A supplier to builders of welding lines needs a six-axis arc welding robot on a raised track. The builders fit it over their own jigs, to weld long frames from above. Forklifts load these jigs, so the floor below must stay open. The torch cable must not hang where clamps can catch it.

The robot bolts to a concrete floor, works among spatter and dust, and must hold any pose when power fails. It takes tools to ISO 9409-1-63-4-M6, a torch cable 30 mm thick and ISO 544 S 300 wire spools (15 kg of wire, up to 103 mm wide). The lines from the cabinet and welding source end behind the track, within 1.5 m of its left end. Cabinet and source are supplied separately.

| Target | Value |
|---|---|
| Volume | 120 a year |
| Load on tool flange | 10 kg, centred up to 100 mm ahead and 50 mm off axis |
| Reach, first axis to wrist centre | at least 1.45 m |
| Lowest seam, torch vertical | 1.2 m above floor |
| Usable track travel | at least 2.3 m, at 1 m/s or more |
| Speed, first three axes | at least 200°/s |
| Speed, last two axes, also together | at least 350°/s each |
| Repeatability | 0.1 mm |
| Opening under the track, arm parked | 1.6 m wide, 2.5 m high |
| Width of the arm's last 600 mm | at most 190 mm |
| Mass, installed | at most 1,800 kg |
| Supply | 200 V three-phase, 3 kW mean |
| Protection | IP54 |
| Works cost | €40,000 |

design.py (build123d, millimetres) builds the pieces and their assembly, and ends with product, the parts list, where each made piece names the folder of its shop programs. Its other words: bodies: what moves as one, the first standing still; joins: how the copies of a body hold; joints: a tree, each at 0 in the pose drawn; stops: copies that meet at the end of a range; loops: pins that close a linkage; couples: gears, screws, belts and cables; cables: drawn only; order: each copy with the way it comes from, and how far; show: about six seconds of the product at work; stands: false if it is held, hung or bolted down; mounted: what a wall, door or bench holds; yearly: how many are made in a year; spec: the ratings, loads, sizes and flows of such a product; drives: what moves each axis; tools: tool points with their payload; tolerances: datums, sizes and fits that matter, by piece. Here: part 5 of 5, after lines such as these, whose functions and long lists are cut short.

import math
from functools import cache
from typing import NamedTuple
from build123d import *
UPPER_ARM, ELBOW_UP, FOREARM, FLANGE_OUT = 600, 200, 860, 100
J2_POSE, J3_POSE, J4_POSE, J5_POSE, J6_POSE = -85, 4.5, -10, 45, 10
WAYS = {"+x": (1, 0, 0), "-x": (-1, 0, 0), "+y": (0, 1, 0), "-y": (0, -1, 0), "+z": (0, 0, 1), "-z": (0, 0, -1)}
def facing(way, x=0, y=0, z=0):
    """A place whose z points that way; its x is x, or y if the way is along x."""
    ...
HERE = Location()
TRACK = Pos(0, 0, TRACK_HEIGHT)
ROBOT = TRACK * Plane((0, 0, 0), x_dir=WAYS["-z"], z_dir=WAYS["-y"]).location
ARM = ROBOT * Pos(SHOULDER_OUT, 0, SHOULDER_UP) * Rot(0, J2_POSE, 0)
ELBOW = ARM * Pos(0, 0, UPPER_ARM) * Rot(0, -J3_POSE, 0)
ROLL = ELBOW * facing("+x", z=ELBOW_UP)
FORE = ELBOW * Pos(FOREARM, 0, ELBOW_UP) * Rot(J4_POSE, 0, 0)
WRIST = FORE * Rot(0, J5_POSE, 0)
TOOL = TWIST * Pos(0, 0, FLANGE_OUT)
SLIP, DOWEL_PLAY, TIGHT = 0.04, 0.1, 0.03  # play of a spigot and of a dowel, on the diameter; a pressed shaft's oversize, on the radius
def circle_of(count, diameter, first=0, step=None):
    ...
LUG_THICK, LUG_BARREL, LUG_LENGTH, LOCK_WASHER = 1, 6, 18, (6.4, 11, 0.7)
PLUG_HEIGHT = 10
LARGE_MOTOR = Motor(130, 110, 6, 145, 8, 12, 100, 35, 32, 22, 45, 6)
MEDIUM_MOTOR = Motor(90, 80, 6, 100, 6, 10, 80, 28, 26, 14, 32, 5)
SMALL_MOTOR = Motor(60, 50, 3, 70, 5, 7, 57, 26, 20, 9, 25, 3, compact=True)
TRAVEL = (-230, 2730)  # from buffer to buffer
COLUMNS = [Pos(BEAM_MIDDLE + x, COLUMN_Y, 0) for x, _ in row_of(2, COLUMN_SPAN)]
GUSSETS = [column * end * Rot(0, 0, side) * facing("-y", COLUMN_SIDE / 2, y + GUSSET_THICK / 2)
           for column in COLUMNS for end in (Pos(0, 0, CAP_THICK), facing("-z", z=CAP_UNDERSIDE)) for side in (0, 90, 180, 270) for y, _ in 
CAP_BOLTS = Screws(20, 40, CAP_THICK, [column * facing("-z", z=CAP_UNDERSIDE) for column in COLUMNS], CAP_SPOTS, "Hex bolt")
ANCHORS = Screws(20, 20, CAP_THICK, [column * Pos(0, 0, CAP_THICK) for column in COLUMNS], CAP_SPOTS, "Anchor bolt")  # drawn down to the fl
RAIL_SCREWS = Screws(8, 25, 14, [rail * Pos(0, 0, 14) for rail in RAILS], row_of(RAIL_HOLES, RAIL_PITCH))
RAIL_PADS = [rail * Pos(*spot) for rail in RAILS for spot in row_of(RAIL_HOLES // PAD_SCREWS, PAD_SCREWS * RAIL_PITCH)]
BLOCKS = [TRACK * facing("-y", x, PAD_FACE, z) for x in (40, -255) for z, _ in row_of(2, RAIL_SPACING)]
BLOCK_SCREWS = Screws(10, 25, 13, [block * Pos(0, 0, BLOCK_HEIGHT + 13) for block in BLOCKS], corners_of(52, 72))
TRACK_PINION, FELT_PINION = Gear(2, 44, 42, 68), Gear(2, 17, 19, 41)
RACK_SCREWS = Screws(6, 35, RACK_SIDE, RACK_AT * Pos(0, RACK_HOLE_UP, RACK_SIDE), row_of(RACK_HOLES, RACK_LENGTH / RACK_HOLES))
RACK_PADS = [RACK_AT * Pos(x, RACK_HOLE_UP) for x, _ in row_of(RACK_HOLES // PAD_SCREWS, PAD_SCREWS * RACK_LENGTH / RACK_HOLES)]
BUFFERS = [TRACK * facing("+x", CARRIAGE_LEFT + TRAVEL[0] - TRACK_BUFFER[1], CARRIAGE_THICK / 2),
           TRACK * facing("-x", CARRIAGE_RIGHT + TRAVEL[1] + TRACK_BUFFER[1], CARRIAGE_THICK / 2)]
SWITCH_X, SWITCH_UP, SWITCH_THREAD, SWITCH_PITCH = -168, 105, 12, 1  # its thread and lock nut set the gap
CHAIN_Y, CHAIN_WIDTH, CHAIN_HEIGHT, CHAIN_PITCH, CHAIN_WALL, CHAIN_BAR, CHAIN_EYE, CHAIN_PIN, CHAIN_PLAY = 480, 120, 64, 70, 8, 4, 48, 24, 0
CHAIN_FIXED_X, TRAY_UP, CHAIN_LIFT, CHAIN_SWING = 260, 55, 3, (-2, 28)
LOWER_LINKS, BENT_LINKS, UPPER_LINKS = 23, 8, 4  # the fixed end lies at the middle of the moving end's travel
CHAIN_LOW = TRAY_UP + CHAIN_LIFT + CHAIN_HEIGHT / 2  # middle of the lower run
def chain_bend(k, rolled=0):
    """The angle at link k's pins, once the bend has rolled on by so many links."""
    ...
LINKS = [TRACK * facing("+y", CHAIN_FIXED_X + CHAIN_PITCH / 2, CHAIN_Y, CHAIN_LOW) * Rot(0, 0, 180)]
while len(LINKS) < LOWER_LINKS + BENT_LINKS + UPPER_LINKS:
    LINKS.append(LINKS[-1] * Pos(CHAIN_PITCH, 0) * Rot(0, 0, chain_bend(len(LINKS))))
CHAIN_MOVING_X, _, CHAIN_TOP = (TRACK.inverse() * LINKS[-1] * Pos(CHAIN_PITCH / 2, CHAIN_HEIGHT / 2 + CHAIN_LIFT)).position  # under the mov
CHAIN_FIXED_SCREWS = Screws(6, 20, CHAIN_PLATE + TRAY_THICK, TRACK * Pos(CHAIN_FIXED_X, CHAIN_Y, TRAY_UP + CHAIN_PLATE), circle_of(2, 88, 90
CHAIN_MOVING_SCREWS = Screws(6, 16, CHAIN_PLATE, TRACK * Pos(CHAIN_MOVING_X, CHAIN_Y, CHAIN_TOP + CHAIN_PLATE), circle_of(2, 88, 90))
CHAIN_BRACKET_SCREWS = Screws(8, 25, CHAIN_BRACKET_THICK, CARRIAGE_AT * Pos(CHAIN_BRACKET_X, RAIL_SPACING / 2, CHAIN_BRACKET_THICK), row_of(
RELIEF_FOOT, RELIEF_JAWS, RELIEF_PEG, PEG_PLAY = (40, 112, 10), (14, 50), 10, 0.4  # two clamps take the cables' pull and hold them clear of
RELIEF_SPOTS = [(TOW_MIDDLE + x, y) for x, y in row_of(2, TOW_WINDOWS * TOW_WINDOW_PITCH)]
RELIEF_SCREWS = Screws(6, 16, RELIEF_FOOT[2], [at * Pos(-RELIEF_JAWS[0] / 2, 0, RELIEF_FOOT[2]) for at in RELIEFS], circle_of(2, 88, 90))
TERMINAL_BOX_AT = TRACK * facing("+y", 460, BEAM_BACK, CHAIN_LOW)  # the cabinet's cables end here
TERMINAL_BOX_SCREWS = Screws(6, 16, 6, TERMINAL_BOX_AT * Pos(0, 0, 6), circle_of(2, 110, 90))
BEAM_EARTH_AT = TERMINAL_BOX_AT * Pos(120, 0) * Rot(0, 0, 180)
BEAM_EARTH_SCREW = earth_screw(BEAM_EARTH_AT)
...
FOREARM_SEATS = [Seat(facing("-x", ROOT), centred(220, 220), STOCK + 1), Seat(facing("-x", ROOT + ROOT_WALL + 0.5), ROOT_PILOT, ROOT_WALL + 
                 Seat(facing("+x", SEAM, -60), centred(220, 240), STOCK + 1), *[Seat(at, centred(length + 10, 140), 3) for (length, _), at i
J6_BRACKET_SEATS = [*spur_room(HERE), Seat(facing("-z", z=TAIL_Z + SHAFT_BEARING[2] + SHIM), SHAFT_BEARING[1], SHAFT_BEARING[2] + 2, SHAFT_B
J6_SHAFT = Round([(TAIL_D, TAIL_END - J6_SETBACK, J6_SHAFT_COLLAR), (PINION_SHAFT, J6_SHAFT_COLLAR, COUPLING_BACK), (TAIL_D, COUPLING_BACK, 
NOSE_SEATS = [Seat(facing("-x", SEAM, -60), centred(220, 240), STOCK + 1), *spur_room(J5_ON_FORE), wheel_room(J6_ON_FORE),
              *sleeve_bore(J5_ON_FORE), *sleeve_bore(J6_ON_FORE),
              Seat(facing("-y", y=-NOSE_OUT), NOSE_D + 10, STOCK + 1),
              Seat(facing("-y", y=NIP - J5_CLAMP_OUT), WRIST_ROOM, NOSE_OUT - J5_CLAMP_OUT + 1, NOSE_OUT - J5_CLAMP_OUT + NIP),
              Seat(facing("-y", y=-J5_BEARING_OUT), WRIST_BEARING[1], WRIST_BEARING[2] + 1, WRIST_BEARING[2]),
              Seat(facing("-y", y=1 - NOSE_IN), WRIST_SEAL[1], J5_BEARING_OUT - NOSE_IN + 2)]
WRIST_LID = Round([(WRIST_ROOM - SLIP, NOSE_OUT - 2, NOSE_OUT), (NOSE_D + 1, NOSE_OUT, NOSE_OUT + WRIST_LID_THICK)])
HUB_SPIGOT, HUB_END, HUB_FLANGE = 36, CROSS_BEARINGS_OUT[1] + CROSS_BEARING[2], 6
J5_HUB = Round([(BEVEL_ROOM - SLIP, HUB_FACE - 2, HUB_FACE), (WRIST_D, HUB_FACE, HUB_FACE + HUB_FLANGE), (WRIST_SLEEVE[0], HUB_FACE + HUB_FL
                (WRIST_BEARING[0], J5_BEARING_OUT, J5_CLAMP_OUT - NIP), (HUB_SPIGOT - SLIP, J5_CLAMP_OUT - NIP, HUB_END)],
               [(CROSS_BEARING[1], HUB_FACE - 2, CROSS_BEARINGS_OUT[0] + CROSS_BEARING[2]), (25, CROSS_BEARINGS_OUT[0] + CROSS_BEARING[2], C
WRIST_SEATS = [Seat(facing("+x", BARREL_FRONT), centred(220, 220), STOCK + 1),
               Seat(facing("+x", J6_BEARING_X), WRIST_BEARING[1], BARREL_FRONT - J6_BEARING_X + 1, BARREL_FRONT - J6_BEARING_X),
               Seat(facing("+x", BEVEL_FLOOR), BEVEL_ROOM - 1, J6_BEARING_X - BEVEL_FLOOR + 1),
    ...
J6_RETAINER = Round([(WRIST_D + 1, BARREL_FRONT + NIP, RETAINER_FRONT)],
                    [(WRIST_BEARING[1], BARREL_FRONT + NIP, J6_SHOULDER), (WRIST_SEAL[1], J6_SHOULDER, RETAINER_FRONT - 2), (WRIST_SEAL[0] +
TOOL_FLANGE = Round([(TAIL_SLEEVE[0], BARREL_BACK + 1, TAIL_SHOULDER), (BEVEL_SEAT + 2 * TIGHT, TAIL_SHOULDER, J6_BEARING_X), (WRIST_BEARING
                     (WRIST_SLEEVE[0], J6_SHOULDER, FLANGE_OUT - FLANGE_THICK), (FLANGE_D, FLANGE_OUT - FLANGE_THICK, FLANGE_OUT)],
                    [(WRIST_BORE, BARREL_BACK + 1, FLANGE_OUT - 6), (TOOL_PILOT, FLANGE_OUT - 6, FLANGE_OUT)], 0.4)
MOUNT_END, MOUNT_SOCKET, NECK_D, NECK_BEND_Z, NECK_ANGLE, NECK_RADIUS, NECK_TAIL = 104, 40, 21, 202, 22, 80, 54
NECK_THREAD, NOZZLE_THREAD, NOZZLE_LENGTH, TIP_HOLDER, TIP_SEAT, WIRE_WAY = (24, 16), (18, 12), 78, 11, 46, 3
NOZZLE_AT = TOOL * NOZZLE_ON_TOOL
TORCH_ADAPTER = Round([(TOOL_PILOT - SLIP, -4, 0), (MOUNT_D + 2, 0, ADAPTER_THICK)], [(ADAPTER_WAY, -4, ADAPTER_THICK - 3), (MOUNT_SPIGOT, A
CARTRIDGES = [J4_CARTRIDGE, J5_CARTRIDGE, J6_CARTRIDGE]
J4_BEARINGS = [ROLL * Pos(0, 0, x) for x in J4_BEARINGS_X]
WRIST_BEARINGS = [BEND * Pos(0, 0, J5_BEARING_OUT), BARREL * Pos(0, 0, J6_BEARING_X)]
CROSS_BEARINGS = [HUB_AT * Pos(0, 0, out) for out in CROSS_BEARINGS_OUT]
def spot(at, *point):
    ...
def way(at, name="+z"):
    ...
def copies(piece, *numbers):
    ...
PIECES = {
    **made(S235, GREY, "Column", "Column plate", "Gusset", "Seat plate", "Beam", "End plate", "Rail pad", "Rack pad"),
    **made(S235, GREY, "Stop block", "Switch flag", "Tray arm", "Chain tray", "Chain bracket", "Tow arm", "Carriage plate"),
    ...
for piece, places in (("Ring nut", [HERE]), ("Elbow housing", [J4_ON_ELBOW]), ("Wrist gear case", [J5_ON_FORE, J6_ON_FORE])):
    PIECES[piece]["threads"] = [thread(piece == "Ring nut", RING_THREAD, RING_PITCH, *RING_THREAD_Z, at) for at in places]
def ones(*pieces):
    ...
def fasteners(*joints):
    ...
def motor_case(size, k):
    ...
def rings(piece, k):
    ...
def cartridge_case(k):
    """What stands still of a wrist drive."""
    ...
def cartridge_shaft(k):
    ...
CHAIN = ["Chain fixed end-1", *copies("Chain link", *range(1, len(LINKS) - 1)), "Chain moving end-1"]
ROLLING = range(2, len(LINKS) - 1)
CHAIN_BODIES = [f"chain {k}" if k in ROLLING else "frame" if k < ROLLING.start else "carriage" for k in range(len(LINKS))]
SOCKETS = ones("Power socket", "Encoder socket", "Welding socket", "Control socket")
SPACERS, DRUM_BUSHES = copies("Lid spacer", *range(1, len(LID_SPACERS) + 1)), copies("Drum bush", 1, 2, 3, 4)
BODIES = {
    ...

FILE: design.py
    "forearm": [*ones("Forearm tube", "Forearm", "Forearm lid", "J4 hypoid ring", "J6 motor bracket", "Wrist gear case", "Wrist lid", "Oil glass", "Wrist bearing outer ring", "Wrist seal", "J5 clamp ring"),
                *ones("J4 shim", "J4 ring shim", "J4 wear sleeve", "Cable liner", "Forearm bung", "Motor lid", "J6 motor post", "Shaft bearing outer ring"), "Tube wear sleeve-2",
                *copies("J4 bearing inner ring", 1, 2), *cartridge_case(2), *cartridge_case(3), *copies("Oil plug", 9, 10, 11, 12), *copies("Seam dowel", *range(1, 7)),
                *fasteners(J4_RING_SCREWS, J5_MOTOR_SCREWS, J6_MOTOR_SCREWS, J6_BRACKET_SCREWS, ROOT_SCREWS, SEAM_SCREWS, FOREARM_LID_SCREWS, MOTOR_LID_SCREWS, WRIST_LID_SCREWS, J5_CLAMP_SCREWS),
                *FOREARM_CLIP_SCREWS.copies, *copies("Liner bush", 1, 2), *ones("Forearm lid gasket", "Motor lid gasket"), *SPACERS],
    "J5 pinion": cartridge_shaft(2) + fasteners(J5_WHEEL_SCREW),
    "J5 rotor": ["Small motor rotor-2", "Motor pinion-2", *J5_PINION_LOCK.copies],
    "J6 pinion": [*cartridge_shaft(3), *ones("J6 coupling", "J6 drive shaft", "Shaft bearing inner ring"), *copies("Shaft key", 1, 2), *fasteners(J6_WHEEL_SCREW)],
    "J6 rotor": ["Small motor rotor-3", "Motor pinion-3", *J6_PINION_LOCK.copies],
    "wrist": [*ones("Wrist housing", "J5 hub", "J5 shim", "J5 hypoid ring", "Wrist bearing inner ring", "Wrist wear sleeve", "Tail seal", "Cheek cap", "J6 retainer"), "Wrist bearing outer ring-2", "Wrist seal-2",
              *copies("Cross bearing outer ring", 1, 2), *fasteners(J5_RING_SCREWS, HUB_SCREWS, RETAINER_SCREWS)],
    "J6 cross shaft": [*ones("J6 bevel shaft", "J6 hypoid ring", "Cross shim"), *copies("Gear shim", 1, 2), *copies("Cross bearing inner ring", 1, 2), *J6_RING_SCREW.copies],
    "flange": [*ones("Tool flange", "J6 shim", "J6 bevel ring", "Torch adapter", "Shock mount", "Torch neck", "Gas diffuser", "Contact tip", "Nozzle insulator", "Gas nozzle", "Tool dowel"),
               "Wrist bearing inner ring-2", "Wrist wear sleeve-2", "Tail wear sleeve-1", *fasteners(ADAPTER_SCREWS, MOUNT_SCREWS)],
    **{CHAIN_BODIES[k]: [CHAIN[k]] for k in ROLLING},
}

PER_COLUMN = len(GUSSETS) // len(COLUMNS)
PADS = [*copies("Rail pad", *range(1, len(RAIL_PADS) + 1)), *copies("Rack pad", *range(1, len(RACK_PADS) + 1))]
ON_BEAM = [*copies("Seat plate", 1, 2), *copies("End plate", 1, 2), *PADS, *copies("Stop block", 1, 2), *copies("Switch flag", 1, 2), *copies("Tray arm", 1, 2, 3)]
WELDS = [*[(f"Column plate-{k + 1}", f"Column-{k // 2 + 1}") for k in range(4)],  # all are MAG fillet welds
         *[(f"Gusset-{k + 1}", other) for k in range(len(GUSSETS)) for other in (f"Column-{k // PER_COLUMN + 1}", f"Column plate-{2 * k // PER_COLUMN + 1}")],
         *[(name, "Beam-1") for name in ON_BEAM], *[("Chain tray-1", arm) for arm in copies("Tray arm", 1, 2, 3)], ("Tow arm-1", "Chain bracket-1")]
BEARING_SEATS = [*[("J4", k, "Elbow housing-1", "Forearm tube-1") for k in (1, 2)], *[("Cross", k, "J5 hub-1", "J6 bevel shaft-1") for k in (1, 2)],
                 *[("Pinion", k + 1, "Wrist gear case-1" if k > 1 else "Elbow housing-1", f"J{k // 2 + 4} hypoid pinion-1") for k in range(6)], ("Shaft", 1, "J6 motor bracket-1", "J6 drive shaft-1"),
                 ("Wrist", 1, "Wrist gear case-1", "J5 hub-1"), ("Wrist", 2, "Wrist housing-1", "Tool flange-1")]
PRESSED = [*[pair for piece, k, *seats in BEARING_SEATS for pair in zip(rings(piece, k), seats)],  # bearings have transition fits between shoulders; seals and dowels bring their own oversize
           *[(f"Pinion seal-{k}", f"Pinion sleeve-{k}") for k in (1, 2, 3)],
           ("Tube seal-1", "Turret-1"), ("Tube seal-2", "J4 cap-1"), ("J4 seal-1", "Elbow housing-1"), ("Wrist seal-1", "Wrist gear case-1"), ("Wrist seal-2", "J6 retainer-1"),
           ("Tail seal-1", "Wrist housing-1"), ("Cheek cap-1", "Wrist housing-1"), ("J6 bevel ring-1", "Tool flange-1"), ("Tool dowel-1", "Tool flange-1"),
           *[(dowel, "Carriage plate-1") for dowel in copies("Base dowel", 1, 2)], *[(dowel, "Forearm-1") for dowel in copies("Seam dowel", 1, 2)],
           *[(dowel, "J6 motor post-1") for dowel in copies("Seam dowel", 3, 4, 5, 6)], *[(f"Carrier dowel-{k}", f"J{k + 1} reducer carrier-1") for k in (1, 2)],
           ("Tube wear sleeve-1", "Cable tube-1"), ("Tube wear sleeve-2", "Forearm tube-1"), ("J4 wear sleeve-1", "Forearm tube-1"), ("Nozzle insulator-1", "Gas nozzle-1"),
           ("Wrist wear sleeve-1", "J5 hub-1"), ("Wrist wear sleeve-2", "Tool flange-1"), ("Tail wear sleeve-1", "Tool flange-1"), ("J6 hypoid ring-1", "J6 bevel shaft-1"),
           *[(bush, other) for bush in copies("Liner bush", 1, 2) for other in ("Forearm tube-1", "Cable liner-1")],
           ("Base bung-1", "Turret-1"), ("Cable liner-1", "Forearm bung-1"), ("Grommet-1", "Elbow housing-1")]
GLUED = [("Forearm bung-1", "Forearm-1"), ("Deck gasket-1", "Elbow housing-1"), ("Web seal-1", "Elbow housing-1")]
CLAMPED = [("J6 coupling-1", "J6 hypoid pinion-1"), ("J6 coupling-1", "J6 drive shaft-1")]
LINKED = [CHAIN[k - 1:k + 1] for k in range(1, len(LINKS)) if CHAIN_BODIES[k - 1] == CHAIN_BODIES[k]]


def hinge(name, on, moves, at, span=None, **words):
    return {"name": name, "type": "hinge", "on": on, "moves": moves, "at": spot(at), "axis": way(at), **({"range": span} if span else {}), **words}


def shaft(body, on, at, **words):
    return hinge(body, on, body, at, **words)


def from_pose(low, high, pose):
    return [low - pose, high - pose]

# The ranges are those of each axis alone; the controller also bars the poses in which the arm meets itself or a column
# J1 and J2 have stops just past their ranges. J3, J4 and J6 turn more than once round, and end at the controller's safety-rated limits.
JOINTS = [{"name": "track", "type": "slide", "on": "frame", "moves": "carriage", "at": spot(BLOCKS[0]), "axis": WAYS["+x"], "range": TRAVEL},
          hinge("J1", "carriage", "turret", J1_REDUCER_AT, [-170, 170]),
          hinge("J2", "turret", "upper arm", J2_REDUCER_AT, from_pose(-90, 160, J2_POSE)),
          hinge("J3", "upper arm", "elbow", ELBOW * facing("-y", y=J3_FACE), from_pose(-180, 265, J3_POSE)),
          hinge("J4", "elbow", "forearm", J4_BEARINGS[0], from_pose(-190, 190, J4_POSE)),
          hinge("J5", "forearm", "wrist", FORE * facing("+y", y=-J5_BEARING_OUT), from_pose(-140, 140, J5_POSE)),
          hinge("J6", "wrist", "flange", WRIST_BEARINGS[1], from_pose(-270, 270, J6_POSE)),
          shaft("track pinion", "carriage", GEARBOX_AT), shaft("track rotor", "carriage", TRACK_MOTOR_AT), shaft("oiler", "carriage", FELT_AT),
          shaft("J1 gear", "turret", CENTRE_GEAR_AT), shaft("J1 rotor", "turret", J1_ROTOR_AT), shaft("J2 rotor", "turret", J2_MOTOR_AT),
          shaft("spool", "turret", DRUM_AT, holds_by=ones("Spool hub", "Spool axle")), shaft("J3 rotor", "elbow", J3_MOTOR_AT),
          shaft("J4 pinion", "elbow", J4_CARTRIDGE), shaft("J4 rotor", "elbow", J4_MOTOR_AT), shaft("J5 pinion", "forearm", J5_CARTRIDGE), shaft("J5 rotor", "forearm", J5_MOTOR_AT),
          shaft("J6 cross shaft", "wrist", CROSS_BEARINGS[0]), shaft("J6 pinion", "forearm", J6_CARTRIDGE), shaft("J6 rotor", "forearm", J6_MOTOR_AT),
          *[shaft(CHAIN_BODIES[k], CHAIN_BODIES[k - 1], LINKS[k], span=from_pose(*CHAIN_SWING, chain_bend(k)), limp=True) for k in ROLLING]]


def couple(follows, drive, ratio, follower, driver, unit=False):
    return {"follows": follows, "drive": drive, "ratio": ratio, "between": [follower, driver], **({"unit": True} if unit else {})}


# Bending J5 also rolls the J6 bevels; the controller cancels that turn, and the couples leave it out
SPUR_RATIO = -SPUR_WHEEL.teeth / MOTOR_PINION.teeth
COUPLES = [couple("track pinion", "track", -math.degrees(1 / TRACK_PINION.radius), "Track pinion-1", "Rack-1"),
           couple("oiler", "track pinion", -TRACK_PINION.teeth / FELT_PINION.teeth, "Oiler pinion-1", "Track pinion-1"),
           couple("track rotor", "track pinion", 10, "Track gearbox input-1", "Track gearbox output-1", True),
           couple("J1 gear", "J1", 36.75, "J1 reducer input-1", "J1 reducer carrier-1", True),
           couple("J1 rotor", "J1 gear", CENTRE_GEAR.teeth / J1_PINION.teeth, "J1 pinion-1", "J1 centre gear-1"),
           couple("J2 rotor", "J2", -102.17, "J2 reducer input-1", "J2 reducer carrier-1", True),
           couple("J3 rotor", "J3", -126, "J3 reducer input-1", "J3 reducer carrier-1", True),
           couple("J4 pinion", "J4", 40, "J4 hypoid pinion-1", "J4 hypoid ring-1", True),
           couple("J5 pinion", "J5", 40, "J5 hypoid pinion-1", "J5 hypoid ring-1", True),
           couple("J6 cross shaft", "J6", -1, "J6 bevel shaft-1", "J6 bevel ring-1"),
           couple("J6 pinion", "J6 cross shaft", 27, "J6 hypoid pinion-1", "J6 hypoid ring-1", True),
           *[couple(f"J{k + 3} rotor", f"J{k + 3} pinion", SPUR_RATIO, f"Motor pinion-{k}", f"Spur wheel-{k}") for k in (1, 2, 3)]]


def drive(joint, size, k, rated, peak, speed, **words):
    return {"joint": joint, "by": [f"{size} motor stator-{k}", f"{size} motor rotor-{k}"], "rated": rated, "peak": peak, "speed": speed, "brake": True, **words}


# J1 lies level and bears the arm's weight: its motor gives 8 N m x 102.7 at 80%. J2 and J3 are limited by their reducers.
# The hypoid drives are taken at 70%, and their bearings limit their peaks.
DRIVES = [drive("track", "Large", 1, 1650, 4900, 1300), drive("J1", "Large", 2, 650, 1600, 230), drive("J2", "Large", 3, 600, 1500, 225), drive("J3", "Medium", 1, 245, 612, 230),
          drive("J4", "Small", 1, 42, 78, 430), drive("J5", "Small", 2, 42, 58, 430), drive("J6", "Small", 3, 26, 34, 630, **{"with": "J5"})]

# ---------------------------------------------------------------- cables
FRAMES = {"frame": TRACK, "carriage": TRACK, "base": ROBOT, "turret": ROBOT, "upper arm": ARM, "elbow": ELBOW, "forearm": FORE, "wrist": WRIST, "flange": TOOL}


def on(link, *points, free=False):
    """Corners of a cable's straight runs, or points that a free loop passes through."""
    return [("carriage" if link == "base" else link, (FRAMES[link] * Pos(*point)).position, free) for point in points]


def cable(d, finish, *legs, sleeve=0):
    """A cable with an arc at each corner."""
    points = [point for leg in legs for point in leg]
    runs = [b - a for (_, a, _), (_, b, _) in zip(points, points[1:])]
    radius, through = 3.2 * (sleeve or d), []
    for (body, point, free), last, coming in zip(points, runs[:1] + runs, runs + runs[-1:]):
        before, after = last.normalized(), coming.normalized()
        if isinstance(free, Vector):
            through.append((body, point, free))
        elif free or last is coming:
            through.append((body, point, (before * coming.length + after * last.length).normalized()))
        else:
            half = math.radians(before.get_angle(after)) / 2
            tangent = max(radius * math.tan(half), 3)
            middle = [(body, point + (after - before).normalized() * radius * (1 / math.cos(half) - 1), (before + after).normalized())] if half > 0.3 else []
            through += [(body, point - before * tangent, before), *middle, (body, point + after * tangent, after)]
    return {"d": d, "finish": finish, "through": [[body, [round(v, 2) for v in point], [round(v, 4) for v in heading]] for body, point, heading in through]}


def along(link, *places):
    """Points that a cable passes along the z of their places."""
    return [on(link, tuple(at.position), free=Vector(way(FRAMES[link] * at)))[0] for at in places]


def in_chain(line, finish, *tail):
    """From the terminal box through the chain, in a lane beside its middle, through the tow arm's clamps and on over the beam."""
    d, lane = CHAIN_LANES[line]
    y, high = CHAIN_Y + lane, CHAIN_TOP + CHAIN_LIFT + CHAIN_HEIGHT / 2
    clamped = [(CHAIN_MOVING_X + x + (RELIEF_FOOT[0] - RELIEF_JAWS[0]) / 2, y, high) for x, _ in RELIEF_SPOTS]
    over = cable(d, finish, on("carriage", (CHAIN_MOVING_X, y, high), *clamped, (tail[0][0], y, high), *[(x, depth, high if z is None else z) for x, depth, z in tail]))
    links = [[body, spot(at, CHAIN_PITCH / 2, 0, lane), way(at, "+x")] for body, at in zip(CHAIN_BODIES, LINKS[:-1])]
    return {**over, "through": [["frame", spot(TRACK, 400, y, CHAIN_LOW), WAYS["-x"]], *links, *over["through"]]}


def in_clamps(d):
    beside, above = CLAMP_WAYS[d]
    return on("upper arm", *[tuple((ARM_LID_ON_ARM * Pos(beside, y, LID_THICK + above)).position) for y in (-200, 200 + beside)])


def to_panel(line, finish, place, out):
    """Through the chain, over the beam side by side with the others, and down to a plug on the connector plate."""
    x, y, z = spot(TRACK.inverse() * PANEL_FRONT, *place, out)
    _, lane = CHAIN_LANES[line]
    return in_chain(line, finish, (lane - 81, 180 + lane, None), (x, 30 + lane, None), (x, y, None), (x, y, z))


# From the connector plate to the turret's bung the lines lie loose, in a loop in the base and then in the tube: 0.7 m take J1's twist, 240 degrees a metre
LOOP_RADIUS, LOOP_STEP, LOOP_SIDES = 70, 45, (140, 40, -10, 0, -10, -60, 0)  # from the tube down, each step bends toward one side
BASE_LOOP = [Pos(0, 0, BASE_DECK - 8)]
for toward in LOOP_SIDES:
    BASE_LOOP.insert(0, BASE_LOOP[0] * Rot(0, 0, toward) * Pos(LOOP_RADIUS, 0) * Rot(0, -LOOP_STEP, 0) * Pos(-LOOP_RADIUS, 0) * Rot(0, 0, -toward))


def in_tube(lane, place, beside=(0, 0), depth=SOCKET_IN, over=()):
    """From the back of a socket round the loop, and up through the J1 cable tube."""
    x, y, _ = J1_LANES[lane]
    start = ROBOT.inverse() * PANEL_FRONT * Pos(*place) * facing("-z", *beside, -depth)
    return along("base", start, *over, *[at * Pos(x, y) for at in BASE_LOOP]) + along("turret", Pos(x, y, BUNG_UP))


def behind_board(x, depth):
    return spot(ROBOT.inverse() * BOARD_AT, x, 0, BOARD_SIZE[2] + depth)


def to_j2_plug(plug, run):
    return on("turret", *[spot(ROBOT.inverse() * J2_MOTOR_AT * plug, 0, 0, out) for out in (run, 0)])


def on_plug(link, motor_at, d):
    """Where a wrist motor's power or encoder lead leaves its plug."""
    across, z = (11, -SMALL_MOTOR.stator) if d == POWER_LEAD else (0, 4 - SMALL_MOTOR.length)
    return spot(FRAMES[link].inverse() * motor_at, -(SMALL_MOTOR.side + PLUG_HEIGHT + 1) / 2, across, z)


def j4_lead(d, finish, x, z):
    end, floor = on_plug("elbow", J4_STATOR_AT, d), -54 if d == POWER_LEAD else -62
    return cable(d, finish, on("elbow", (x, GLAND_BACK, z), (x, LEAD_LANES[d], z), (x, LEAD_LANES[d], floor), (*end[:2], floor), end))


def wrist_lead(k, motor_at, x, z, later=0):
    """From the gland up through the grommet, in a flat coil round the liner, through both bushes, and across into the motor bay."""
    (*lane, d), plane = BUSH_WAYS[k], LINER_BACK + (k + 1) * COIL_PITCH
    up, y, _ = spot(GROMMET_ON_ELBOW, *GROMMET_WAYS[k][:2], 0)
    end, last = on_plug("forearm", motor_at, d), math.degrees(math.atan2(lane[1], lane[0])) % 360 + J4_POSE + COIL_LEAD
    turns = [COIL_START + (last - COIL_START) * n / COIL_POINTS for n in range(COIL_POINTS + 1)]
    coil = [(plane + COIL_LIFT * (n == COIL_POINTS), *circle_of(1, COIL_OUT[d] + (COIL_IN - COIL_OUT[d]) * n / COIL_POINTS, turn)[0]) for n, turn in enumerate(turns)]
    return cable(d, RUBBER, on("elbow", (x, GLAND_BACK, z), (x, y, z), (up, y, z)), along("elbow", Pos(up, y, ELBOW_PAD + 3)),
                 on("elbow", *[(x, y, ELBOW_UP + z) for x, y, z in coil[:4]], free=True), on("forearm", *[spot(FORE.inverse() * ELBOW, x, y, ELBOW_UP + z) for x, y, z in coil[4:]], free=True),
                 along("forearm", *[facing("+x", x, *lane) for x in (TUBE_BACK - BUSH_FLANGE[1] - FOREARM, ROOT)]), on("forearm", (ROOT + 26 + later, *lane), (later - 421, *end[1:]), end))


def wire_conduit(spans=24):
    """One free arch from the drum to the feeder, in front of the carriage: 2.15 m long, and R120 at the tightest, which doesn't set the wire."""
    outlet, inlet = ROBOT.inverse() * FITTING_AT * Pos(0, 0, FITTING_LENGTH), ROBOT.inverse() * ELBOW * FEEDER_INLET
    arch = Bezier(outlet.position, (outlet * Pos(0, 0, 550)).position, *CONDUIT_POLES, (inlet * Pos(0, 0, 450)).position, inlet.position)
    return cable(CONDUIT, RUBBER, *[along(link, FRAMES[link].inverse() * ROBOT * arch.location_at(k / spans)) for k, link in enumerate(["turret"] * (spans // 2) + ["elbow"] * (spans // 2 + 1))])


CONDUIT_POLES = [(700, 660, -100), (-90, 2070, 2780), (-1020, -810, -1070), (-225, 910, 775)]
# Behind the gear case each wrist lead lies in a coil of its own, which winds up and unwinds with J4 as a clock spring does
COIL_OUT, COIL_IN, COIL_PITCH, COIL_LIFT, COIL_START, COIL_LEAD, COIL_POINTS = {POWER_LEAD: 108, ENCODER_LEAD: 116}, 50, 8, 6, 900, 55, 14
GLAND_BACK, LEAD_LANES = ELBOW_COVER_RIM + GLAND_IN, {d: GROMMET_ON_ELBOW.position.Y + y for _, y, d in GROMMET_WAYS}
RUBBER, SLEEVED, EARTH, ORANGE = "black rubber", "grey rubber", "green-yellow rubber", "orange rubber"
LUG_END = (LUG_LENGTH, 0, (LUG_THICK + LUG_BARREL) / 2)
BEAM_EARTH, BASE_EARTH = (spot(TRACK.inverse() * at, *LUG_END) for at in (BEAM_EARTH_AT, BASE_EARTH_AT))
HARNESS_UNDER_LID = CHANNEL_FLOOR - ARM_LID_FACE - HARNESS / 2  # it is tied down on the channel's floor
CHANNEL = [tuple((ARM_LID_ON_ARM * Pos(0, y, -HARNESS_UNDER_LID)).position) for y in (-230, 220)]
# The J3 loop hangs free between the arm's channel and the elbow's clamp. Toward either end of J3 it lays itself round the hub in its sleeve, and is long enough for that.
HARNESS_WAY = [*on("turret", (-10, -7, 389), (-10, -230, 389), (165, -310, 365)), *on("upper arm", (12, -190, -36), CHANNEL[0]), *along("upper arm", ARM_LID_ON_ARM * facing("+y", 0, 165, -HARNESS_UNDER_LID)),
               *on("upper arm", (5, -190, 550), (15, -260, 610), (20, -320, 665), (25, -330, 775), (20, -175, 805), free=True),
               *along("elbow", *[facing("-z", HARNESS_X, HARNESS_Y, z) for z in (ELBOW_DECK + HARNESS_CLAMP[1], GLAND_UP + GLAND_SPOUT)])]
WELDING_WAY = [*on("turret", (12, -9, 371), (12, -150, 362), (225, -180, 362), (225, -202, 480)), *in_clamps(WELD_CABLE), *on("upper arm", (-115, -200, 500), (-115, -190, 385)),
               *on("elbow", (-165, -20, -190), (-185, 55, -110), (-185, 55, -62))]
# Supplies, from the cabinet and the welding source through the terminal box and the chain:
#   servo power, 3 x 200 V: amplifiers of 40 A peak for the track, J1 and J2 (their peaks take 29, 24 and 22 A at 0.83 N m/A), 10 A for J3, 6 A for J4 to J6
#     the track motor has its own cable; the power socket has six 40 A contacts for J1 and J2 (4 x 1.5 mm2), and 24 of its 10 A contacts serve J3 to J6 and the six brakes
#     J3 to J6 each have a power lead (4 x 0.75 and 2 x 0.34 mm2) and a screened encoder lead (3 pairs), unbroken from the base to plugs of their own
#   brakes, 24 V, 0.3 to 0.9 A each: brake output of the stop unit, by two cores in each motor's cable
#   encoders, 5 V 0.3 A each: main board, by 42 of the encoder socket's 55 contacts and the track's encoder cable; 6 V from the battery box through the battery board while power is off
#     to all six encoders of the arm; the track's encoder has its cell in its amplifier
#   overtravel switch, 24 V: stop unit; the stop buttons, the gate and this switch drop both servo contactors, which closes the brakes
#   welding current, 350 A, and gas: welding source, by the welding socket and the gas fitting to the feeder, and on in the torch cable with the wire
#   feeder motor, 42 V 2.5 A, gas valve and collision switch, 24 V: by the control socket, a lead tied along the welding cable, the feeder's lead and the torch cable
#   protective earth, 6 mm2: to a screw of its own on the beam and on the base; a core in each motor's cable earths its link
#   fuses and breakers for all of these are in the cabinet and the welding source; the cells' fuse is on the battery board
CABLES = [
    to_panel("power", RUBBER, POWER_SPOT, POWER_OUT),  # servo power and brakes
    *[to_panel(line, RUBBER, size.spot, size.out) for line, size in (("encoders", ENCODER_SOCKET), ("welding", WELDING_SOCKET), ("control", CONTROL_SOCKET))],
    to_panel("gas", RUBBER, GAS_SPOT, FITTING_SEAL[2] + FITTING_LENGTH),
    in_chain("track motor", ORANGE, (-116, -115, None), (-116, -115, 172), (-150, -115, 172)),
    in_chain("track encoder", RUBBER, (-130, -115, None), (-130, -115, 241), (-176, -115, 241)),
    in_chain("switch", RUBBER, (-141, -32, None), (-141, -32, SWITCH_UP), (SWITCH_X, -32, SWITCH_UP), (SWITCH_X, -14, SWITCH_UP)),  # overtravel switch
    in_chain("earth", EARTH, (-152, BASE_EARTH[1], None), (-152, BASE_EARTH[1], 102), BASE_EARTH),  # the base's earth
    cable(5, EARTH, on("frame", (520, *BEAM_EARTH[1:]), BEAM_EARTH)),  # the beam's earth
    cable(3, "red rubber", on("base", behind_board(BATTERY_LEAD_X, -9.6), behind_board(BATTERY_LEAD_X, 13), behind_board(BOARD_PLUG_X, 13), behind_board(BOARD_PLUG_X, 0))),  # cells to board
    cable(3, RUBBER, on("base", behind_board(-BOARD_PLUG_X, 0), behind_board(-BOARD_PLUG_X, 14), (-149, -14, 86), (-164, -14, 86))),  # board to encoder socket
    cable(LARGE_LEAD, ORANGE, in_tube("J1 motor", POWER_SPOT, (0, -28)), on("turret", (-17, 9, 330), (-25, 4, 370), (-25, 4, 389))),  # J1 motor
    cable(LARGE_LEAD, ORANGE, in_tube("J2 motor", POWER_SPOT, (0, -11), over=[facing("+x", -40, -8, 112)]), on("turret", (10, 15, 370), (10, 56, 450)), to_j2_plug(LARGE_MOTOR.power_plug, 32)),  # J2 motor
    cable(ENCODER_LEAD, RUBBER, in_tube("J1 encoder", ENCODER_SOCKET.spot, (-6, -5)), on("turret", (-11, 16, 420), (-11, 0, 469), (-47.7, 0, 469))),  # J1 encoder
    cable(ENCODER_LEAD, RUBBER, in_tube("J2 encoder", ENCODER_SOCKET.spot, (6, -5)), on("turret", (-1, 19, 380), (-1, 40, 474), (52, 40, 474), (52, 125, 455)), to_j2_plug(LARGE_MOTOR.encoder_plug, 24)),  # J2 encoder
    cable(HARNESS, SLEEVED, in_tube("harness", POWER_SPOT, (0, 21)), HARNESS_WAY),  # J3 to J6: power and brakes
    cable(ENCODER_BUNDLE, RUBBER, in_tube("harness", ENCODER_SOCKET.spot, (-6, 7)), HARNESS_WAY, sleeve=HARNESS),  # J3 to J6: encoders, screened
    cable(WELD_CABLE, RUBBER, in_tube("welding", WELDING_SOCKET.spot), WELDING_WAY),
    cable(CONTROL_LEAD, RUBBER, in_tube("control", CONTROL_SOCKET.spot, over=[facing("+x", -35, 5, 60)]), on("turret", (3, -20, 348), (8, -138, 348), (238, -168, 348), (238, -190, 492)),
          in_clamps(CONTROL_LEAD), on("upper arm", (-127, -188, 512), (-130, -178, 390)), on("elbow", (-180, -25, -180), (-190, 30, -110), (-190, 30, -50))),  # feeder control
    cable(GAS_HOSE, RUBBER, in_tube("gas", GAS_SPOT, depth=FITTING_THREAD[1] - FITTING_SEAL[2]), on("turret", (18, 5, 387), (17, -135, 380), (205, -180, 380), (205, -226, 495)),
          in_clamps(GAS_HOSE), on("upper arm", (-130, -200, 515), (-130, -190, 365)), on("elbow", (-160, -10, -208), (-170, 55, -120), (-170, 55, -62))),
    cable(POWER_LEAD, ORANGE, on("elbow", (91, GLAND_BACK, 24), (91, 13.8, 24), (48, 13.8, -50), (40, 62, -50), (13, 62, -50))),  # J3 motor
    cable(ENCODER_LEAD, RUBBER, on("elbow", (87, GLAND_BACK, 18), (87, 6.5, 18), (54, 6.5, -60), (42, 95, -60), (42, 121, -32), (9, 121, -32))),  # J3 encoder
    j4_lead(POWER_LEAD, ORANGE, 99, 26), j4_lead(ENCODER_LEAD, RUBBER, 95, 19),
    wrist_lead(0, J5_MOTOR_AT, 87, 30.5), wrist_lead(1, J5_MOTOR_AT, 80.5, 31.5), wrist_lead(2, J6_MOTOR_AT, 85, 37), wrist_lead(3, J6_MOTOR_AT, 95.5, 37, later=7),
    cable(30, RUBBER, on("elbow", tuple(FEEDER_OUTLET.position), (120, 0, ELBOW_UP)), on("forearm", (BUNG_X + 40, 0, 0), (GUIDE_END, 14, 14), (-130, 16, 34)), on("wrist", (-30, 0, 0)),
          on("flange", (0, 0, MOUNT_SOCKET))),  # torch cable
    cable(6, RUBBER, on("elbow", (-48, 22, ELBOW_UP), (-48, 66, ELBOW_UP), (14, 70, ELBOW_UP), (46, 95, ELBOW_UP)), on("elbow", (20, 140, 185), (-45, 150, 130), (-70, 160, 0), free=True), on("elbow", (-60, 160, -110), (-200, 95, -110), (-200, 80, -50))),  # collision switch
    wire_conduit(),
]


# ---------------------------------------------------------------- order of assembly
def put(names, at=HERE, side="+z", travel=150):
    names = [names] if isinstance(names, str) else names
    return {"put": [name if name[-1].isdigit() and "-" in name[-4:] or name[0] == "@" else f"{name}-1" for name in names], "from": way(at, side), "travel": travel}


def screw_in(*joints):
    steps = []
    for joint in joints:
        names = iter(joint.copies)
        steps += [put(joint.washers, joint.places[0], travel=60)] * bool(joint.washers)
        steps += [put([next(names) for _ in places], places[0], travel=joint.length + (55 if joint.kind == "Set screw" else 35)) for places in joint.sets]
    return steps


def bolt_on(joint, sides=(1, 1, 0)):
    """Bolts round a column or a foot come in from the side, one by one."""
    names, steps = iter(joint.copies), []
    for places in joint.sets:
        middle = sum((place.position for place in places), Vector()) / len(places)
        steps += [{"put": [next(names)], "path": [[(joint.length + 5) * v for v in way(place)], [round(3 * v * k) for v, k in zip(place.position - middle, sides)]]} for place in places]
    return steps


def group(name, steps, at=HERE, side="+z", travel=150):
    return [{"group": name, "steps": steps}, put(f"@{name}", at, side, travel)]


def column_steps(k):
    gussets = [put(f"Gusset-{n + 1}", GUSSETS[n], "+x") for n in range(k * PER_COLUMN, (k + 1) * PER_COLUMN)]
    return group(f"column {k + 1}", [put(f"Column plate-{2 * k + 1}"), put(f"Column-{k + 1}"), put(f"Column plate-{2 * k + 2}"), *gussets])


def motor_steps(joint, size, k, at, gear, lock, flange, *on_pilot):
    steps = [put([*motor_case(size, k), f"{size} motor rotor-{k}"]), put(gear, at), *screw_in(lock), *[put(name, at) for name in on_pilot]]
    return [*group(f"{joint} motor", steps, at, "-z", 90), *screw_in(flange)]


def reducer_steps(joint, at, case_screws, parts=("case", "carrier"), more=(), dowel=None):
    steps = [put([f"{joint} reducer {part}" for part in parts]), put(f"{joint} O-ring", at), *([put(dowel, at, "-z")] if dowel else more)]
    return [*group(f"{joint} reducer", steps, at, "-z"), *screw_in(case_screws)]


def cartridge_steps(k, *on_tail):
    at = CARTRIDGES[k - 1]
    steps = [put(f"J{k + 3} hypoid pinion"), put(rings("Pinion", 2 * k - 1), at, "-z"),
             *group(f"J{k + 3} sleeve", [put(f"Pinion sleeve-{k}"), put([f"Sleeve O-ring-{k}", f"Pinion seal-{k}"], at)], at, "-z"),
             put(rings("Pinion", 2 * k), at, "-z"), put(f"Lock nut-{k}", at, "-z"), *on_tail]
    return [put(f"Pinion shim-{k}", at, "-z"), *group(f"J{k + 3} cartridge", steps, at, "-z"), put(f"Ring nut-{k}", at, "-z", 220)]


BEAM_STEPS = [put("Beam"), put(copies("Seat plate", 1, 2), side="-z"), put("End plate-1", side="-x"), put("End plate-2", side="+x"),
              put([*copies("Stop block", 1, 2), *copies("Switch flag", 1, 2)], side="-y"), put(PADS, side="-y"),
              put(copies("Tray arm", 1, 2, 3), side="+y"), put("Chain tray")]
CARRIAGE_STEPS = [put("Carriage plate"), put(copies("Base dowel", 1, 2), ROBOT), put(["Oiler axle", "Oiler pinion"], FELT_AT), put("Overtravel switch", ROBOT),
                  put("Jack block", ROBOT), *screw_in(JACK_BLOCK_SCREWS)]
GEARBOX_STEPS = [put([f"Track gearbox {part}" for part in ("case", "output", "input")]), put("Track pinion", GEARBOX_AT), *screw_in(TRACK_PINION_LOCK)]
PANEL_STEPS = [put("Connector plate"), put(copies("Standoff", 1, 2, 3, 4), BOARD_AT), put("Battery board", BOARD_AT), *screw_in(BOARD_SCREWS),
               put("Fitting seal-2", PANEL_AT), put("Gas fitting", PANEL_AT), put("Fitting nut-2", PANEL_AT, "-z"), put("Battery box", PANEL_AT), *screw_in(BATTERY_SCREWS),
               put(SOCKETS, PANEL_AT), *screw_in(POWER_SOCKET_SCREWS, *SOCKET_SCREWS.values()), put("Connector gasket", PANEL_AT, "-z")]
WAIST_STEPS = [put("Turret"), *[put(f"J2 buffer-{k + 1}", at) for k, at in enumerate(J2_BUFFERS)], put("Tube seal", ROBOT, "-z"),
               *reducer_steps("J1", J1_REDUCER_AT, J1_CASE_SCREWS, ("case", "carrier", "input"), [put("J1 centre gear", ROBOT), *screw_in(CENTRE_GEAR_SCREWS)]),
               *group("base", [put("Base"), put("J1 stop pin", ROBOT), put("Oil plug-2", J1_OUTLET_AT)], ROBOT, "-z"), *screw_in(J1_CARRIER_SCREWS),
               *group("cable tube", [put("Cable tube"), put("Tube wear sleeve", ROBOT)], ROBOT, "-z", 320), *screw_in(CABLE_TUBE_SCREWS), put("Base bung", ROBOT, travel=260)]
TUBE_STEPS = [put("Forearm tube"), put("J4 wear sleeve", ROLL, "-z"), put("Tube wear sleeve-2", ROLL, "-z")]
ELBOW_STEPS = [put("Elbow housing"), put("Grommet", ELBOW, "-z", 30), put(rings("J4", 1), ROLL, "-z"), put(rings("J4", 2), ROLL), put("J4 seal", ROLL), *group("forearm tube", TUBE_STEPS, ROLL),
               put("J4 shim", ROLL, "-z"), put("J4 ring shim", ROLL, "-z"), put("J4 hypoid ring", ROLL, "-z"), *screw_in(J4_RING_SCREWS),
               *group("J4 cap", [put("J4 cap"), put(["Tube seal-2", "J4 O-ring"], ROLL)], ROLL, "-z"), *screw_in(J4_CAP_SCREWS), put(["Oil glass-2", "Oil plug-8"], J4_GLASS_AT),
               *cartridge_steps(1), put("Spur wheel", J4_CARTRIDGE, "-z"), *screw_in(J4_WHEEL_SCREW), *reducer_steps("J3", J3_REDUCER_AT, J3_CASE_SCREWS, dowel="Carrier dowel-2"),
               *motor_steps("J3", "Medium", 1, J3_MOTOR_AT, "J3 reducer input", J3_GEAR_SCREW, J3_MOTOR_SCREWS, "Medium pilot O-ring"),
               *motor_steps("J4", "Small", 1, J4_MOTOR_AT, "Motor pinion", J4_PINION_LOCK, J4_MOTOR_SCREWS, "Spur lid-1"),
               put(["Harness gland", "Harness clamp"], GLAND_AT), *screw_in(GLAND_SCREWS, HARNESS_CLAMP_SCREWS, DECK_CLIP_SCREW), put("Oil plug-5", J3_PLUGS[0]), put("Oil plug-7", J4_PLUG_AT)]

# A tube through the hub backs the first bearing's inner ring as the bevel shaft goes in; the second bearing is pressed on both rings, with the shaft's head on the anvil.
HUB_STEPS = [put("J5 hub"), put("Wrist wear sleeve", BEND), put(rings("Cross", 1), BEND, "-z"), put("Gear shim-1", BEND, "-z"), put("J6 bevel shaft", BEND, "-z"), put(rings("Cross", 2), BEND)]
FLANGE_STEPS = [put("J6 retainer"), put("Wrist seal-2", BARREL, "-z"), put(rings("Wrist", 2), BARREL, "-z"),
                *group("sleeved flange", [put("Tool flange"), put("Wrist wear sleeve-2", BARREL, "-z"), put("Tail wear sleeve", BARREL, "-z")], BARREL),
                put("J6 shim", BARREL, "-z"), put("J6 bevel ring", BARREL, "-z"), put("Tool dowel", TOOL)]
HAND_STEPS = [put("Wrist housing"), put("Tail seal", BARREL), *group("J5 hub", HUB_STEPS, BEND), *screw_in(HUB_SCREWS), *group("flange", FLANGE_STEPS, BARREL), *screw_in(RETAINER_SCREWS)]
J6_SHAFT_STEPS = [put("J6 drive shaft"), put("Shaft key-1", J6_CARTRIDGE * WHEEL_PHASE, "+x"), put("J6 coupling", J6_CARTRIDGE)]
WRIST_STEPS = [put("Wrist gear case"), put("Wrist seal", BEND, "-z"), put(rings("Wrist", 1), BEND), put("J5 clamp ring", BEND), *screw_in(J5_CLAMP_SCREWS),
               *group("hand", HAND_STEPS, BEND, "-z"), put("J5 shim", BEND), put("J5 hypoid ring", BEND), *screw_in(J5_RING_SCREWS),
               *cartridge_steps(2), put("Spur wheel-2", J5_CARTRIDGE, "-z"), *screw_in(J5_WHEEL_SCREW), *cartridge_steps(3, *group("J6 shaft", J6_SHAFT_STEPS, J6_CARTRIDGE, "-z")),
               put(["Cross shim", "Gear shim-2"], BEND), put("J6 hypoid ring", BEND), *screw_in(J6_RING_SCREW), put("Cheek cap", BEND, "-z"),
               put("Wrist lid", BEND), *screw_in(WRIST_LID_SCREWS), put(["Oil glass", *copies("Oil plug", 9, 10, 11, 12)], BEND),
               *motor_steps("J5", "Small", 2, J5_MOTOR_AT, "Motor pinion-2", J5_PINION_LOCK, J5_MOTOR_SCREWS, "Spur lid-2"),
               *group("J6 post", [put("J6 motor post"), put(copies("Seam dowel", 3, 4), J6_POST_AT), put(copies("Seam dowel", 5, 6), J6_POST_AT, "-z")], J6_POST_AT, "-z"),
               *group("J6 bracket", [put("J6 motor bracket"), put(rings("Shaft", 1), J6_BRACKET_AT, "-z")], J6_BRACKET_AT, "-z"), *screw_in(J6_BRACKET_SCREWS),
               {"put": ["Shaft key-2"], "path": [[run * v for v in way(J6_BRACKET_AT * WHEEL_PHASE, side)] for side, run in (("+x", 4), ("-z", 50))]},
               put("Spur wheel-3", J6_BRACKET_AT, "-z"), *screw_in(J6_WHEEL_SCREW), *motor_steps("J6", "Small", 3, J6_MOTOR_AT, "Motor pinion-3", J6_PINION_LOCK, J6_MOTOR_SCREWS, "Spur lid-3")]
DRUM_STEPS = [put("Drum bracket"), put("Drum back", DRUM_AT), put(DRUM_BUSHES, DRUM_AT), *screw_in(DRUM_BACK_SCREWS),
              put(["Spool axle", "Spool hub"], DRUM_AT), *screw_in(SPOOL_AXLE_SCREW, SPOOL_FLANGE_SCREWS)]
ORDER = [
    *column_steps(0), *column_steps(1), *bolt_on(ANCHORS), *group("beam", BEAM_STEPS), *bolt_on(CAP_BOLTS),
    put(copies("Guide rail", 1, 2), ROBOT), *screw_in(RAIL_SCREWS), put("Rack", ROBOT), *screw_in(RACK_SCREWS),
    *[put(f"Track buffer-{k + 1}", at, travel=40) for k, at in enumerate(BUFFERS)], put(copies("Guide block", 1, 2), side="-x", travel=900), put(copies("Guide block", 3, 4), side="-x", travel=600),
    *group("carriage", CARRIAGE_STEPS, ROBOT), *screw_in(BLOCK_SCREWS), *group("chain bracket", [put("Chain bracket"), put("Tow arm")], ROBOT), *screw_in(CHAIN_BRACKET_SCREWS),
    put(copies("Strain relief clamp", 1, 2)), *screw_in(RELIEF_SCREWS),
    *group("track gearbox", GEARBOX_STEPS, ROBOT), *screw_in(JACK_SCREW), put("Jack nut", JACK_AT, "-y"), *screw_in(GEARBOX_SCREWS),
    put([*motor_case("Large", 1), "Large motor rotor"]), *screw_in(TRACK_MOTOR_SCREWS),
    *[{"put": [link], "in_place": "opened"} for link in CHAIN],  # the chain comes snapped together, and is laid in as one
    *screw_in(CHAIN_FIXED_SCREWS, CHAIN_MOVING_SCREWS), put(["Terminal box", "Earth lug-1"], TERMINAL_BOX_AT), put("Toothed washer", BEAM_EARTH_AT),
    *screw_in(TERMINAL_BOX_SCREWS, BEAM_EARTH_SCREW),
    *group("waist", WAIST_STEPS, ROBOT, travel=250), *bolt_on(BASE_BOLTS, WAYS["+z"]), *group("connector plate", PANEL_STEPS, PANEL_AT), *screw_in(PANEL_SCREWS),
    put("Earth lug-2", ROBOT), put("Toothed washer-2", ROBOT), *screw_in(BASE_EARTH_SCREW),
    *motor_steps("J1", "Large", 2, J1_MOTOR_AT, "J1 pinion", J1_PINION_LOCK, J1_MOTOR_SCREWS, "Large pilot O-ring-1"), *reducer_steps("J2", J2_REDUCER_AT, J2_CASE_SCREWS, dowel="Carrier dowel-1"),
    *motor_steps("J2", "Large", 3, J2_MOTOR_AT, "J2 reducer input", J2_GEAR_SCREW, J2_MOTOR_SCREWS, "Large pilot O-ring-2"),
    put("Oil plug-1", J1_INLET_AT), put("Oil plug-3", J2_INLET_AT), put("Upper arm", ARM, "-y"), *screw_in(J2_CARRIER_SCREWS), put("Oil plug-4", J2_OUTLET_AT),
    *group("elbow", ELBOW_STEPS, ELBOW, "+y"), *screw_in(J3_CARRIER_SCREWS), put("Oil plug-6", J3_OUTLET_AT),
    *[put(f"Liner bush-{k + 1}", at) for k, at in enumerate(LINER_BUSHES)],
    put("Forearm", ROLL), *screw_in(ROOT_SCREWS), put("Forearm bung", ROLL, travel=300), put("Cable liner", ROLL, "-z", 550),  # sealant then closes the bung's slit
    put(copies("Seam dowel", 1, 2), ROLL), *group("wrist", WRIST_STEPS, ROLL, travel=300), *screw_in(SEAM_SCREWS),
    put(["Forearm lid gasket", "Motor lid gasket"], FOREARM_LID_AT), put(SPACERS, FOREARM_LID_AT),
    put(["Forearm lid", "Motor lid"], FOREARM_LID_AT), *screw_in(FOREARM_LID_SCREWS, MOTOR_LID_SCREWS, FOREARM_CLIP_SCREWS),
    put("Upper arm lid", ARM_LID_AT), put(copies("Cable clamp", 1, 2), ARM_LID_AT), *screw_in(ARM_LID_SCREWS),
    put("Deck gasket", ELBOW, "-z", 140), put("Web seal", ELBOW, "-z", 140),
    put("Elbow cover", ELBOW, "-z", 140), *screw_in(ELBOW_COVER_SCREWS), put("J2 motor cover", ROBOT, "+y", 250), *screw_in(J2_COVER_SCREWS, J2_COVER_FRONT_SCREW),
    put("J1 motor cover", ROBOT, travel=220), *screw_in(J1_COVER_SCREWS, J1_HOOD_SCREW, J2_HOOD_SCREW), put("Cover plug", COVER_PLUG_AT),
    *group("feeder", [put("Feeder bracket"), put("Wire feeder", ELBOW, "-y", 250), *screw_in(FEEDER_SCREWS)], ROLL, "-z", 250), *screw_in(FEEDER_BRACKET_SCREWS),
    *group("drum", DRUM_STEPS, ROBOT), *screw_in(DRUM_BRACKET_SCREWS),
    put("Fitting seal", FITTING_AT, travel=50), put("Conduit fitting", FITTING_AT, travel=50), put("Fitting washer", FITTING_AT, "-z", 20), put("Fitting nut", FITTING_AT, "-z", 20),
    put("Wire spool", DRUM_AT), put("Spool nut", DRUM_AT), put("Drum lid", DRUM_AT), put("Drum washer", DRUM_AT), *screw_in(DRUM_LID_SCREW),

    put("Torch adapter", TOOL), *screw_in(ADAPTER_SCREWS), put("Shock mount", TOOL), *screw_in(MOUNT_SCREWS), put("Torch neck", TOOL),
    put("Gas diffuser", NOZZLE_AT), put("Contact tip", NOZZLE_AT), *group("nozzle", [put("Gas nozzle"), put("Nozzle insulator", NOZZLE_AT, "-z")], NOZZLE_AT),
]


def run_track(links, seconds):
    """The carriage runs two pitches for each link that rolls through the chain's bend."""
    return [{"move": {"track": 2 * CHAIN_PITCH * rolled, **{CHAIN_BODIES[k]: chain_bend(k, rolled) - chain_bend(k) for k in ROLLING[1:1 - UPPER_LINKS]}}, "seconds": seconds / len(links), "steady": True} for rolled in links]


SHOW = [{"move": {"J1": -20, "J2": 125, "J3": 5, "J4": 35, "J5": -75, "J6": 50}, "seconds": 1.4},
        *run_track(range(1, 12), 2.2),
        {"move": {"J1": 20, "J2": 105, "J3": -25, "J4": -25, "J5": -60, "J6": -60}, "seconds": 1.2},
        {"move": {f"J{k}": 0 for k in range(1, 7)}, "seconds": 1.2},
        *run_track(range(10, -1, -1), 1.32)]


def milled_fits(seats, *plain):
    """Every seat with a lead-in, and the plain ones of these diameters."""
    return [{"at": spot(seat.floor, 0, 0, (seat.lead_in or seat.height) / 2), "d": seat.shape, "size": "H7"} for seat in seats if seat.lead_in or seat.shape in plain]


def turned_fits(steps, size, *diameters):
    return [{"at": [0, 0, z0 + 1], "d": d, "size": size} for d, z0, _ in steps if d in diameters]


FITS = {"Base": milled_fits(BASE_SEATS, CABLE_TUBE_SPIGOT), "Turret": milled_fits(TURRET_SEATS, LARGE_MOTOR.pilot), "Upper arm": milled_fits(ARM_SEATS),
        "Elbow housing": milled_fits(ELBOW_SEATS, MEDIUM_MOTOR.pilot), "Forearm": milled_fits(FOREARM_SEATS), "J6 motor bracket": milled_fits(J6_BRACKET_SEATS),
        "Wrist gear case": milled_fits(NOSE_SEATS, WRIST_SEAL[1]), "Wrist housing": milled_fits(WRIST_SEATS),
        "Cable tube": turned_fits(CABLE_TUBE.outer, "h7", CABLE_TUBE_SPIGOT - SLIP, TUBE_SLEEVE[0]),
        "Forearm tube": turned_fits(FOREARM_TUBE.outer, "js6", J4_BEARING[0]) + turned_fits(FOREARM_TUBE.outer, "h7", TUBE_SLEEVE[0], J4_RING_PILOT, J4_SLEEVE[0], ROOT_PILOT - SLIP),
        "J4 cap": turned_fits(J4_CAP.outer, "h8", J4_ROOM - CAP_PLAY) + turned_fits(J4_CAP.inner, "H8", TUBE_SEAL[1]),
        "Pinion sleeve": turned_fits(SLEEVE.outer, "h8", SLEEVE_D - SLIP) + turned_fits(SLEEVE.inner, "H8", PINION_SEAL[1]),
        "J6 drive shaft": turned_fits(J6_SHAFT.outer, "h6", TAIL_D),
        "J5 hub": turned_fits(J5_HUB.outer, "js6", WRIST_BEARING[0]) + turned_fits(J5_HUB.outer, "js7", BEVEL_ROOM - SLIP, HUB_SPIGOT - SLIP) + turned_fits(J5_HUB.inner, "H7", CROSS_BEARING[1])
        + turned_fits(J5_HUB.outer, "h7", WRIST_SLEEVE[0]),
        "J6 retainer": turned_fits(J6_RETAINER.inner, "H7", WRIST_BEARING[1], WRIST_SEAL[1]),
        "Wrist lid": turned_fits(WRIST_LID.outer, "h8", WRIST_ROOM - SLIP),
        "Tool flange": turned_fits(TOOL_FLANGE.outer, "js6", BEVEL_SEAT + 2 * TIGHT, WRIST_BEARING[0]) + turned_fits(TOOL_FLANGE.inner, "H7", TOOL_PILOT)
        + turned_fits(TOOL_FLANGE.outer, "h7", WRIST_SLEEVE[0], TAIL_SLEEVE[0]) + turned_fits(TOOL_FLANGE.outer, "h8", FLANGE_D),
        "Torch adapter": turned_fits(TORCH_ADAPTER.outer, "h8", TOOL_PILOT - SLIP) + turned_fits(TORCH_ADAPTER.inner, "H8", MOUNT_SPIGOT),
        **{piece: turned_fits(blank.inner, "H7", blank.inner[0][0]) for piece, blank in (("Track pinion", TRACK_PINION_BLANK), ("J1 centre gear", CENTRE_GEAR_BLANK), ("J1 pinion", J1_PINION_BLANK),
                                                                                      ("Motor pinion", MOTOR_PINION_BLANK), ("Spur wheel", SPUR_WHEEL_BLANK))}}

product = {
    "name": "Six-axis arc welding robot arm on a raised linear track",
    "yearly": 120,
    "pieces": PIECES,
    "bodies": BODIES,
    "joins": [[*pair, how] for how, pairs in (("weld", WELDS), ("press", PRESSED), ("clamp", CLAMPED), ("linked", LINKED), ("glue", GLUED)) for pair in pairs],
    "joints": JOINTS,
    "stops": [{"joint": "track", "at": end, "between": ["Carriage plate-1", f"Track buffer-{k + 1}"]} for k, end in enumerate(TRAVEL)],
    "couples": COUPLES,
    "drives": DRIVES,
    "tools": [{"on": "Tool flange-1", "at": spot(TOOL), "payload_kg": 10}],
    "loops": [{"between": [CHAIN_BODIES[ROLLING[-1]], "carriage"], "at": spot(LINKS[ROLLING.stop]), "axis": way(LINKS[ROLLING.stop])}],
    "cables": CABLES,
    "order": ORDER,
    "show": SHOW,
    "tolerances": {piece: {"general": "ISO 2768-mK", "features": features} for piece, features in FITS.items()},
    "stands": False,
    "mounted": ["Column plate-1", "Column plate-3", *ANCHORS.copies],
    "spec": {"grams": 1500000, "volts": 200, "watts": 3000, "ip": 54,
             "flows": [{"of": "shielding gas", "bar": 0.2, "in": spot(TOOL, 0, 0, MOUNT_SOCKET + 3), "out": spot(NOZZLE_AT, 6, 0, NOZZLE_LENGTH - 3)}]},
}
